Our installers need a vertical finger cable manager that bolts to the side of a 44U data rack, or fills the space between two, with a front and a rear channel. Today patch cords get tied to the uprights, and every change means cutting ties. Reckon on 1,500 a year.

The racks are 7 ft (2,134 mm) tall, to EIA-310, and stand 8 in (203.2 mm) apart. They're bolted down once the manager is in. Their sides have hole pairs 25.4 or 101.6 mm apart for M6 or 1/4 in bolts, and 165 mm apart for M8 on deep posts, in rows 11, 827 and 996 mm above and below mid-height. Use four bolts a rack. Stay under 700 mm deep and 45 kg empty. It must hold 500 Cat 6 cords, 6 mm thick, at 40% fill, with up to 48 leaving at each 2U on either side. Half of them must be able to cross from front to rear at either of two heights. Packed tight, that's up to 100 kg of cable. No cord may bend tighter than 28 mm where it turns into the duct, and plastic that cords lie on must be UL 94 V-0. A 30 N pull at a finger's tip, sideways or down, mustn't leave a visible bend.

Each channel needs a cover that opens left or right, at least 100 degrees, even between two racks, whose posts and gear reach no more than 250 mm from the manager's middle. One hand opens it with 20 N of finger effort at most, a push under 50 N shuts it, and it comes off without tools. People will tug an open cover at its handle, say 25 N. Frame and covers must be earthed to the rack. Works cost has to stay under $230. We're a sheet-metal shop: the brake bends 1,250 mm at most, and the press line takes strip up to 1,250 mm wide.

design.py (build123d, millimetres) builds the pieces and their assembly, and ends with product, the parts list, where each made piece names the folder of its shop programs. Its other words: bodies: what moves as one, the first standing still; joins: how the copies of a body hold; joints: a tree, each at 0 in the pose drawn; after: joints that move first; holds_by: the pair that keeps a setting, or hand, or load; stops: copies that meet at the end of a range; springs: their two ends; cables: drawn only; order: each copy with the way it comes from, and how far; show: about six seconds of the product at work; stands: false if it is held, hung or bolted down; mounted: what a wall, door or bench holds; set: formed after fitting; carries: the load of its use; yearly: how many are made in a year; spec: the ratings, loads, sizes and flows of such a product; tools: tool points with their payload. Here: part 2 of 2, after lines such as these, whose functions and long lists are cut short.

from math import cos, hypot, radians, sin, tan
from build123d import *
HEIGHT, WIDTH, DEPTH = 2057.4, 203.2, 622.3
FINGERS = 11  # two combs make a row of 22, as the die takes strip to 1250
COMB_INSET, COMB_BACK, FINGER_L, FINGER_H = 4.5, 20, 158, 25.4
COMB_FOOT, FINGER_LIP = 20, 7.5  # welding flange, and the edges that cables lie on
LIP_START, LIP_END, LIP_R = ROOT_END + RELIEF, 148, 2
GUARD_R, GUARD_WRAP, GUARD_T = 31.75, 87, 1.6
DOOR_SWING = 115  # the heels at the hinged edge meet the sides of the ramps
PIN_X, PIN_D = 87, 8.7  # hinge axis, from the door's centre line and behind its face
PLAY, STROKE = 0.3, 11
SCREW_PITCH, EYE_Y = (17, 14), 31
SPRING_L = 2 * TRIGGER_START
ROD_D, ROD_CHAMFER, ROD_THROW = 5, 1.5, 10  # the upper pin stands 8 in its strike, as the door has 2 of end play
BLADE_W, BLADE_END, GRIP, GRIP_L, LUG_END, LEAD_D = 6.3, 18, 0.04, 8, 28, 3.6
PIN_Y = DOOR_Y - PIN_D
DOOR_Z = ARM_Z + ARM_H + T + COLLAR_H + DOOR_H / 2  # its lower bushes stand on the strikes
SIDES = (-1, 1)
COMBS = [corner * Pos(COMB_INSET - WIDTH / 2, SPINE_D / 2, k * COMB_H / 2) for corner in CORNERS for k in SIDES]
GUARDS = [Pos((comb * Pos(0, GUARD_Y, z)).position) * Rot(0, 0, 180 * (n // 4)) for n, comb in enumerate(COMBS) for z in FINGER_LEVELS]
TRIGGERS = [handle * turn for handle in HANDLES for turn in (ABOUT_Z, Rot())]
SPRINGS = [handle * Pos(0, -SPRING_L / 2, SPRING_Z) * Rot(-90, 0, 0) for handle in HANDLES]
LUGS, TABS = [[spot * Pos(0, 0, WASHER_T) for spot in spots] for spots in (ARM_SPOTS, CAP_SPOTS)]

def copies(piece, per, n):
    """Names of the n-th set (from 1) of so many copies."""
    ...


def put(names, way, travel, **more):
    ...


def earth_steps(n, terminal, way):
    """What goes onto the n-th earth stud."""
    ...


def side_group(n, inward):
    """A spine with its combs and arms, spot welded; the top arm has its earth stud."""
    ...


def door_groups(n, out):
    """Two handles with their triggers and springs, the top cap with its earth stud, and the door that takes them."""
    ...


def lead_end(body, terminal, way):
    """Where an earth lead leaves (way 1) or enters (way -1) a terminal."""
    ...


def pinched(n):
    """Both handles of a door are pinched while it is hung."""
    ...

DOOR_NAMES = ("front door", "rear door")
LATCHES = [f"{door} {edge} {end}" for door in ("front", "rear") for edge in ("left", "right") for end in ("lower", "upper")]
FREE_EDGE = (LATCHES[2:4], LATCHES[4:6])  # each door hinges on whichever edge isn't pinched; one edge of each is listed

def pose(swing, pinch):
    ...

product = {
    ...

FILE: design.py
    "joins": [
        *[[name, f"Spine-{n}", "weld"] for n in (1, 2) for name in copies("Finger comb", 4, n)],  # spot welds
        *[[name, f"Spine-{n}", "weld"] for n in (1, 2) for name in copies("Arm", 2, n)],  # spot welds, and a MIG stitch at each flange's end
        *[[name, f"Spine-{n}", "weld"] for n in (1, 2) for name in copies("Cross web", 6, 1)],  # MIG stitches at the tabs, from inside
        *[[f"End tie-{n}", f"Arm-{n + k}", "weld"] for n in (1, 2) for k in (0, 2)],  # spot welds, in a jig that sets the arms' tips
        *[[name, f"Door-{n}", "weld"] for n in (1, 2) for name in copies("Door cap", 2, n) + copies("Rod guide", 4, n)],  # spot welds
        *[[f"Tape-{n}", f"{piece}-{n}", "glue"] for n in (1, 2) for piece in ("Door", "Trim strip")],
        *[[name, f"Door cap-{n}", "snap"] for n in (1, 2, 3, 4) for name in copies("Bush", 2, n)],
        *[[f"Bush-{n + 8}", f"Rod guide-{n}", "snap"] for n in range(1, 9)],
        *[[name, f"Finger comb-{n}", "snap"] for n in range(1, 9) for name in copies("Finger guard", FINGERS, n)],
        *[[f"Earth stud-{n}", name, "press"] for n, name in enumerate(("Arm-4", "Arm-2", "Door cap-2", "Door cap-4"), 1)],
        *[[f"Receptacle-{n}", f"Earth tab-{n}", "press"] for n in (1, 2)],
    ],
    "joints": [
        *[{"name": name, "type": "hinge", "on": "frame", "moves": name, "at": [-PIN_X, k * PIN_Y, DOOR_Z], "axis": [0, 0, k],
           "range": [0, DOOR_SWING], "after": dict.fromkeys(edge, STROKE), "holds_by": "hand"} for name, k, edge in zip(DOOR_NAMES, SIDES, FREE_EDGE)],
        *[{"name": name, "type": "slide", "on": DOOR_NAMES[n // 4], "moves": name, "at": (TRIGGERS[n] * Pos(0, EYE_Y, 0)).position,
           "axis": [0, 0, -SIDES[n % 2]], "range": [0, STROKE]} for n, name in enumerate(LATCHES)],
    ],
    "stops": [
        *[{"joint": name, "at": at, "between": [f"Trigger-{n + 1}", f"Handle-{n // 2 + 1}"]} for n, name in enumerate(LATCHES) for at in (0, STROKE)],
        *[{"joint": name, "at": at, "between": [f"Door cap-{cap}", strike]} for name, at, cap, strike in (  # a heel at each end of the door
            ("front door", 0, 1, "Right strike-3"), ("front door", DOOR_SWING, 1, "Left strike-1"), ("front door", DOOR_SWING, 2, "Right strike-2"),
            ("rear door", 0, 3, "Left strike-3"), ("rear door", DOOR_SWING, 3, "Right strike-1"), ("rear door", DOOR_SWING, 4, "Left strike-2"))],
    ],
    "springs": [{"copy": f"Spring-{n + 1}", "from": [LATCHES[2 * n], place.position], "to": [LATCHES[2 * n + 1], (place * Pos(0, 0, SPRING_L)).position]}
                for n, place in enumerate(SPRINGS)],
    # 2.5 mm2 earth leads, 330 long, so that either edge may be the hinge; they are unplugged to take a door off
    "cables": [{"d": LEAD_D, "finish": "green plastic", "through": [lead_end("frame", lug, 1), lead_end(door, tab, -1)]}
               for door, lug, tab in zip(DOOR_NAMES, LUGS, TABS)],
    "order": [
        *side_group(1, 1), *side_group(2, -1), *door_groups(1, -1), *door_groups(2, 1),
        {"group": "duct", "steps": [
            {"put": ["@side 1"]}, put(copies("Cross web", 6, 1), [1, 0, 0], 50), put(["@side 2"], [1, 0, 0], 50),
            put(["End tie-1"], [0, 0, -1], 30), put(["End tie-2"], [0, 0, 1], 30),
            *[put(copies(piece, per, n), [0, 0, side * z], 25) for piece, per, side in (("Left strike", 1, 1), ("Right strike", 1, 1), ("Rivet", 4, -1))
              for n, z in enumerate((1, -1, 1, -1), 1)],
            *[step for n in (1, 2) for step in earth_steps(n, f"Ring lug-{n}", [0, 0, -1])]]},
        # The duct stands still and each door is carried to it, with both handles pinched
        {"group": "duct with front door", "steps": [{"put": ["@door 1"]}, put(["@duct"], [0, 1, 0], 80, aside=pinched(1))]},
        {"put": ["@door 2"]}, put(["@duct with front door"], [0, -1, 0], 80, aside=pinched(2)),
        *[{"put": copies("Finger guard", 4 * FINGERS, n), "path": [[0, 0, GUARD_R], [60 * x, 0, 0]]} for n, x in enumerate(SIDES, 1)],  # in between the fingers
    ],
    "show": [
        {"move": pose(0, STROKE), "seconds": 0.6},  # pinch
        {"move": pose(DOOR_SWING, STROKE), "seconds": 1.8},  # swing open
        {"move": pose(DOOR_SWING, 0), "seconds": 0.5},  # let go
        {"move": pose(10.3, 0), "seconds": 1.6},  # push shut
        {"move": pose(2.8, ROD_THROW + 0.1), "seconds": 0.6, "steady": True},  # the pins ride up the ramps, the upper 2 mm less far
        {"move": pose(0, ROD_THROW + 0.1), "seconds": 0.4, "steady": True},
        {"move": pose(0, 0), "seconds": 0.3},  # and drop into their holes
    ],
    "stands": False,
    "mounted": ["Spine-1"],  # at the end of a row; between two racks both spines are bolted
    "carries": [{"on": copies("Cross web", 6, 1), "newtons": 1000}],  # both channels full of Cat 6

    "spec": {
        "size": [WIDTH, DEPTH, HEIGHT],
        "grams": 39000,
        # Pairs of M6 or 1/4 in bolts into the side of a 3 in or a 6 in upright; pairs of M8 into a deeper post or side rail
        "mates": [[f"Spine-{n}", f"holes {pitch}"] for n in (1, 2) for pitch in (25.4, 101.6, 165)],
        "loads": [  # one bundle lies on a guard; it is dragged sideways at a finger's tip
            {"on": "Finger guard-28", "newtons": 30, "way": [0, 0, -1], "at": (GUARDS[27] * Pos(FINGER_LIP + GUARD_R / 2, 0, FINGER_H / 2)).position},
            {"on": "Finger comb-3", "newtons": 30, "way": [1, 0, 0], "at": (COMBS[2] * Pos(0, LIP_END, 0)).position}],
        # Only the doors are swapped in service, and all four latches of a door are pinched for it
        "swap": {"pull": [0, -1, 0], "grip": "Handle-2", "release": LATCHES[3], "tools": False},
    },
}
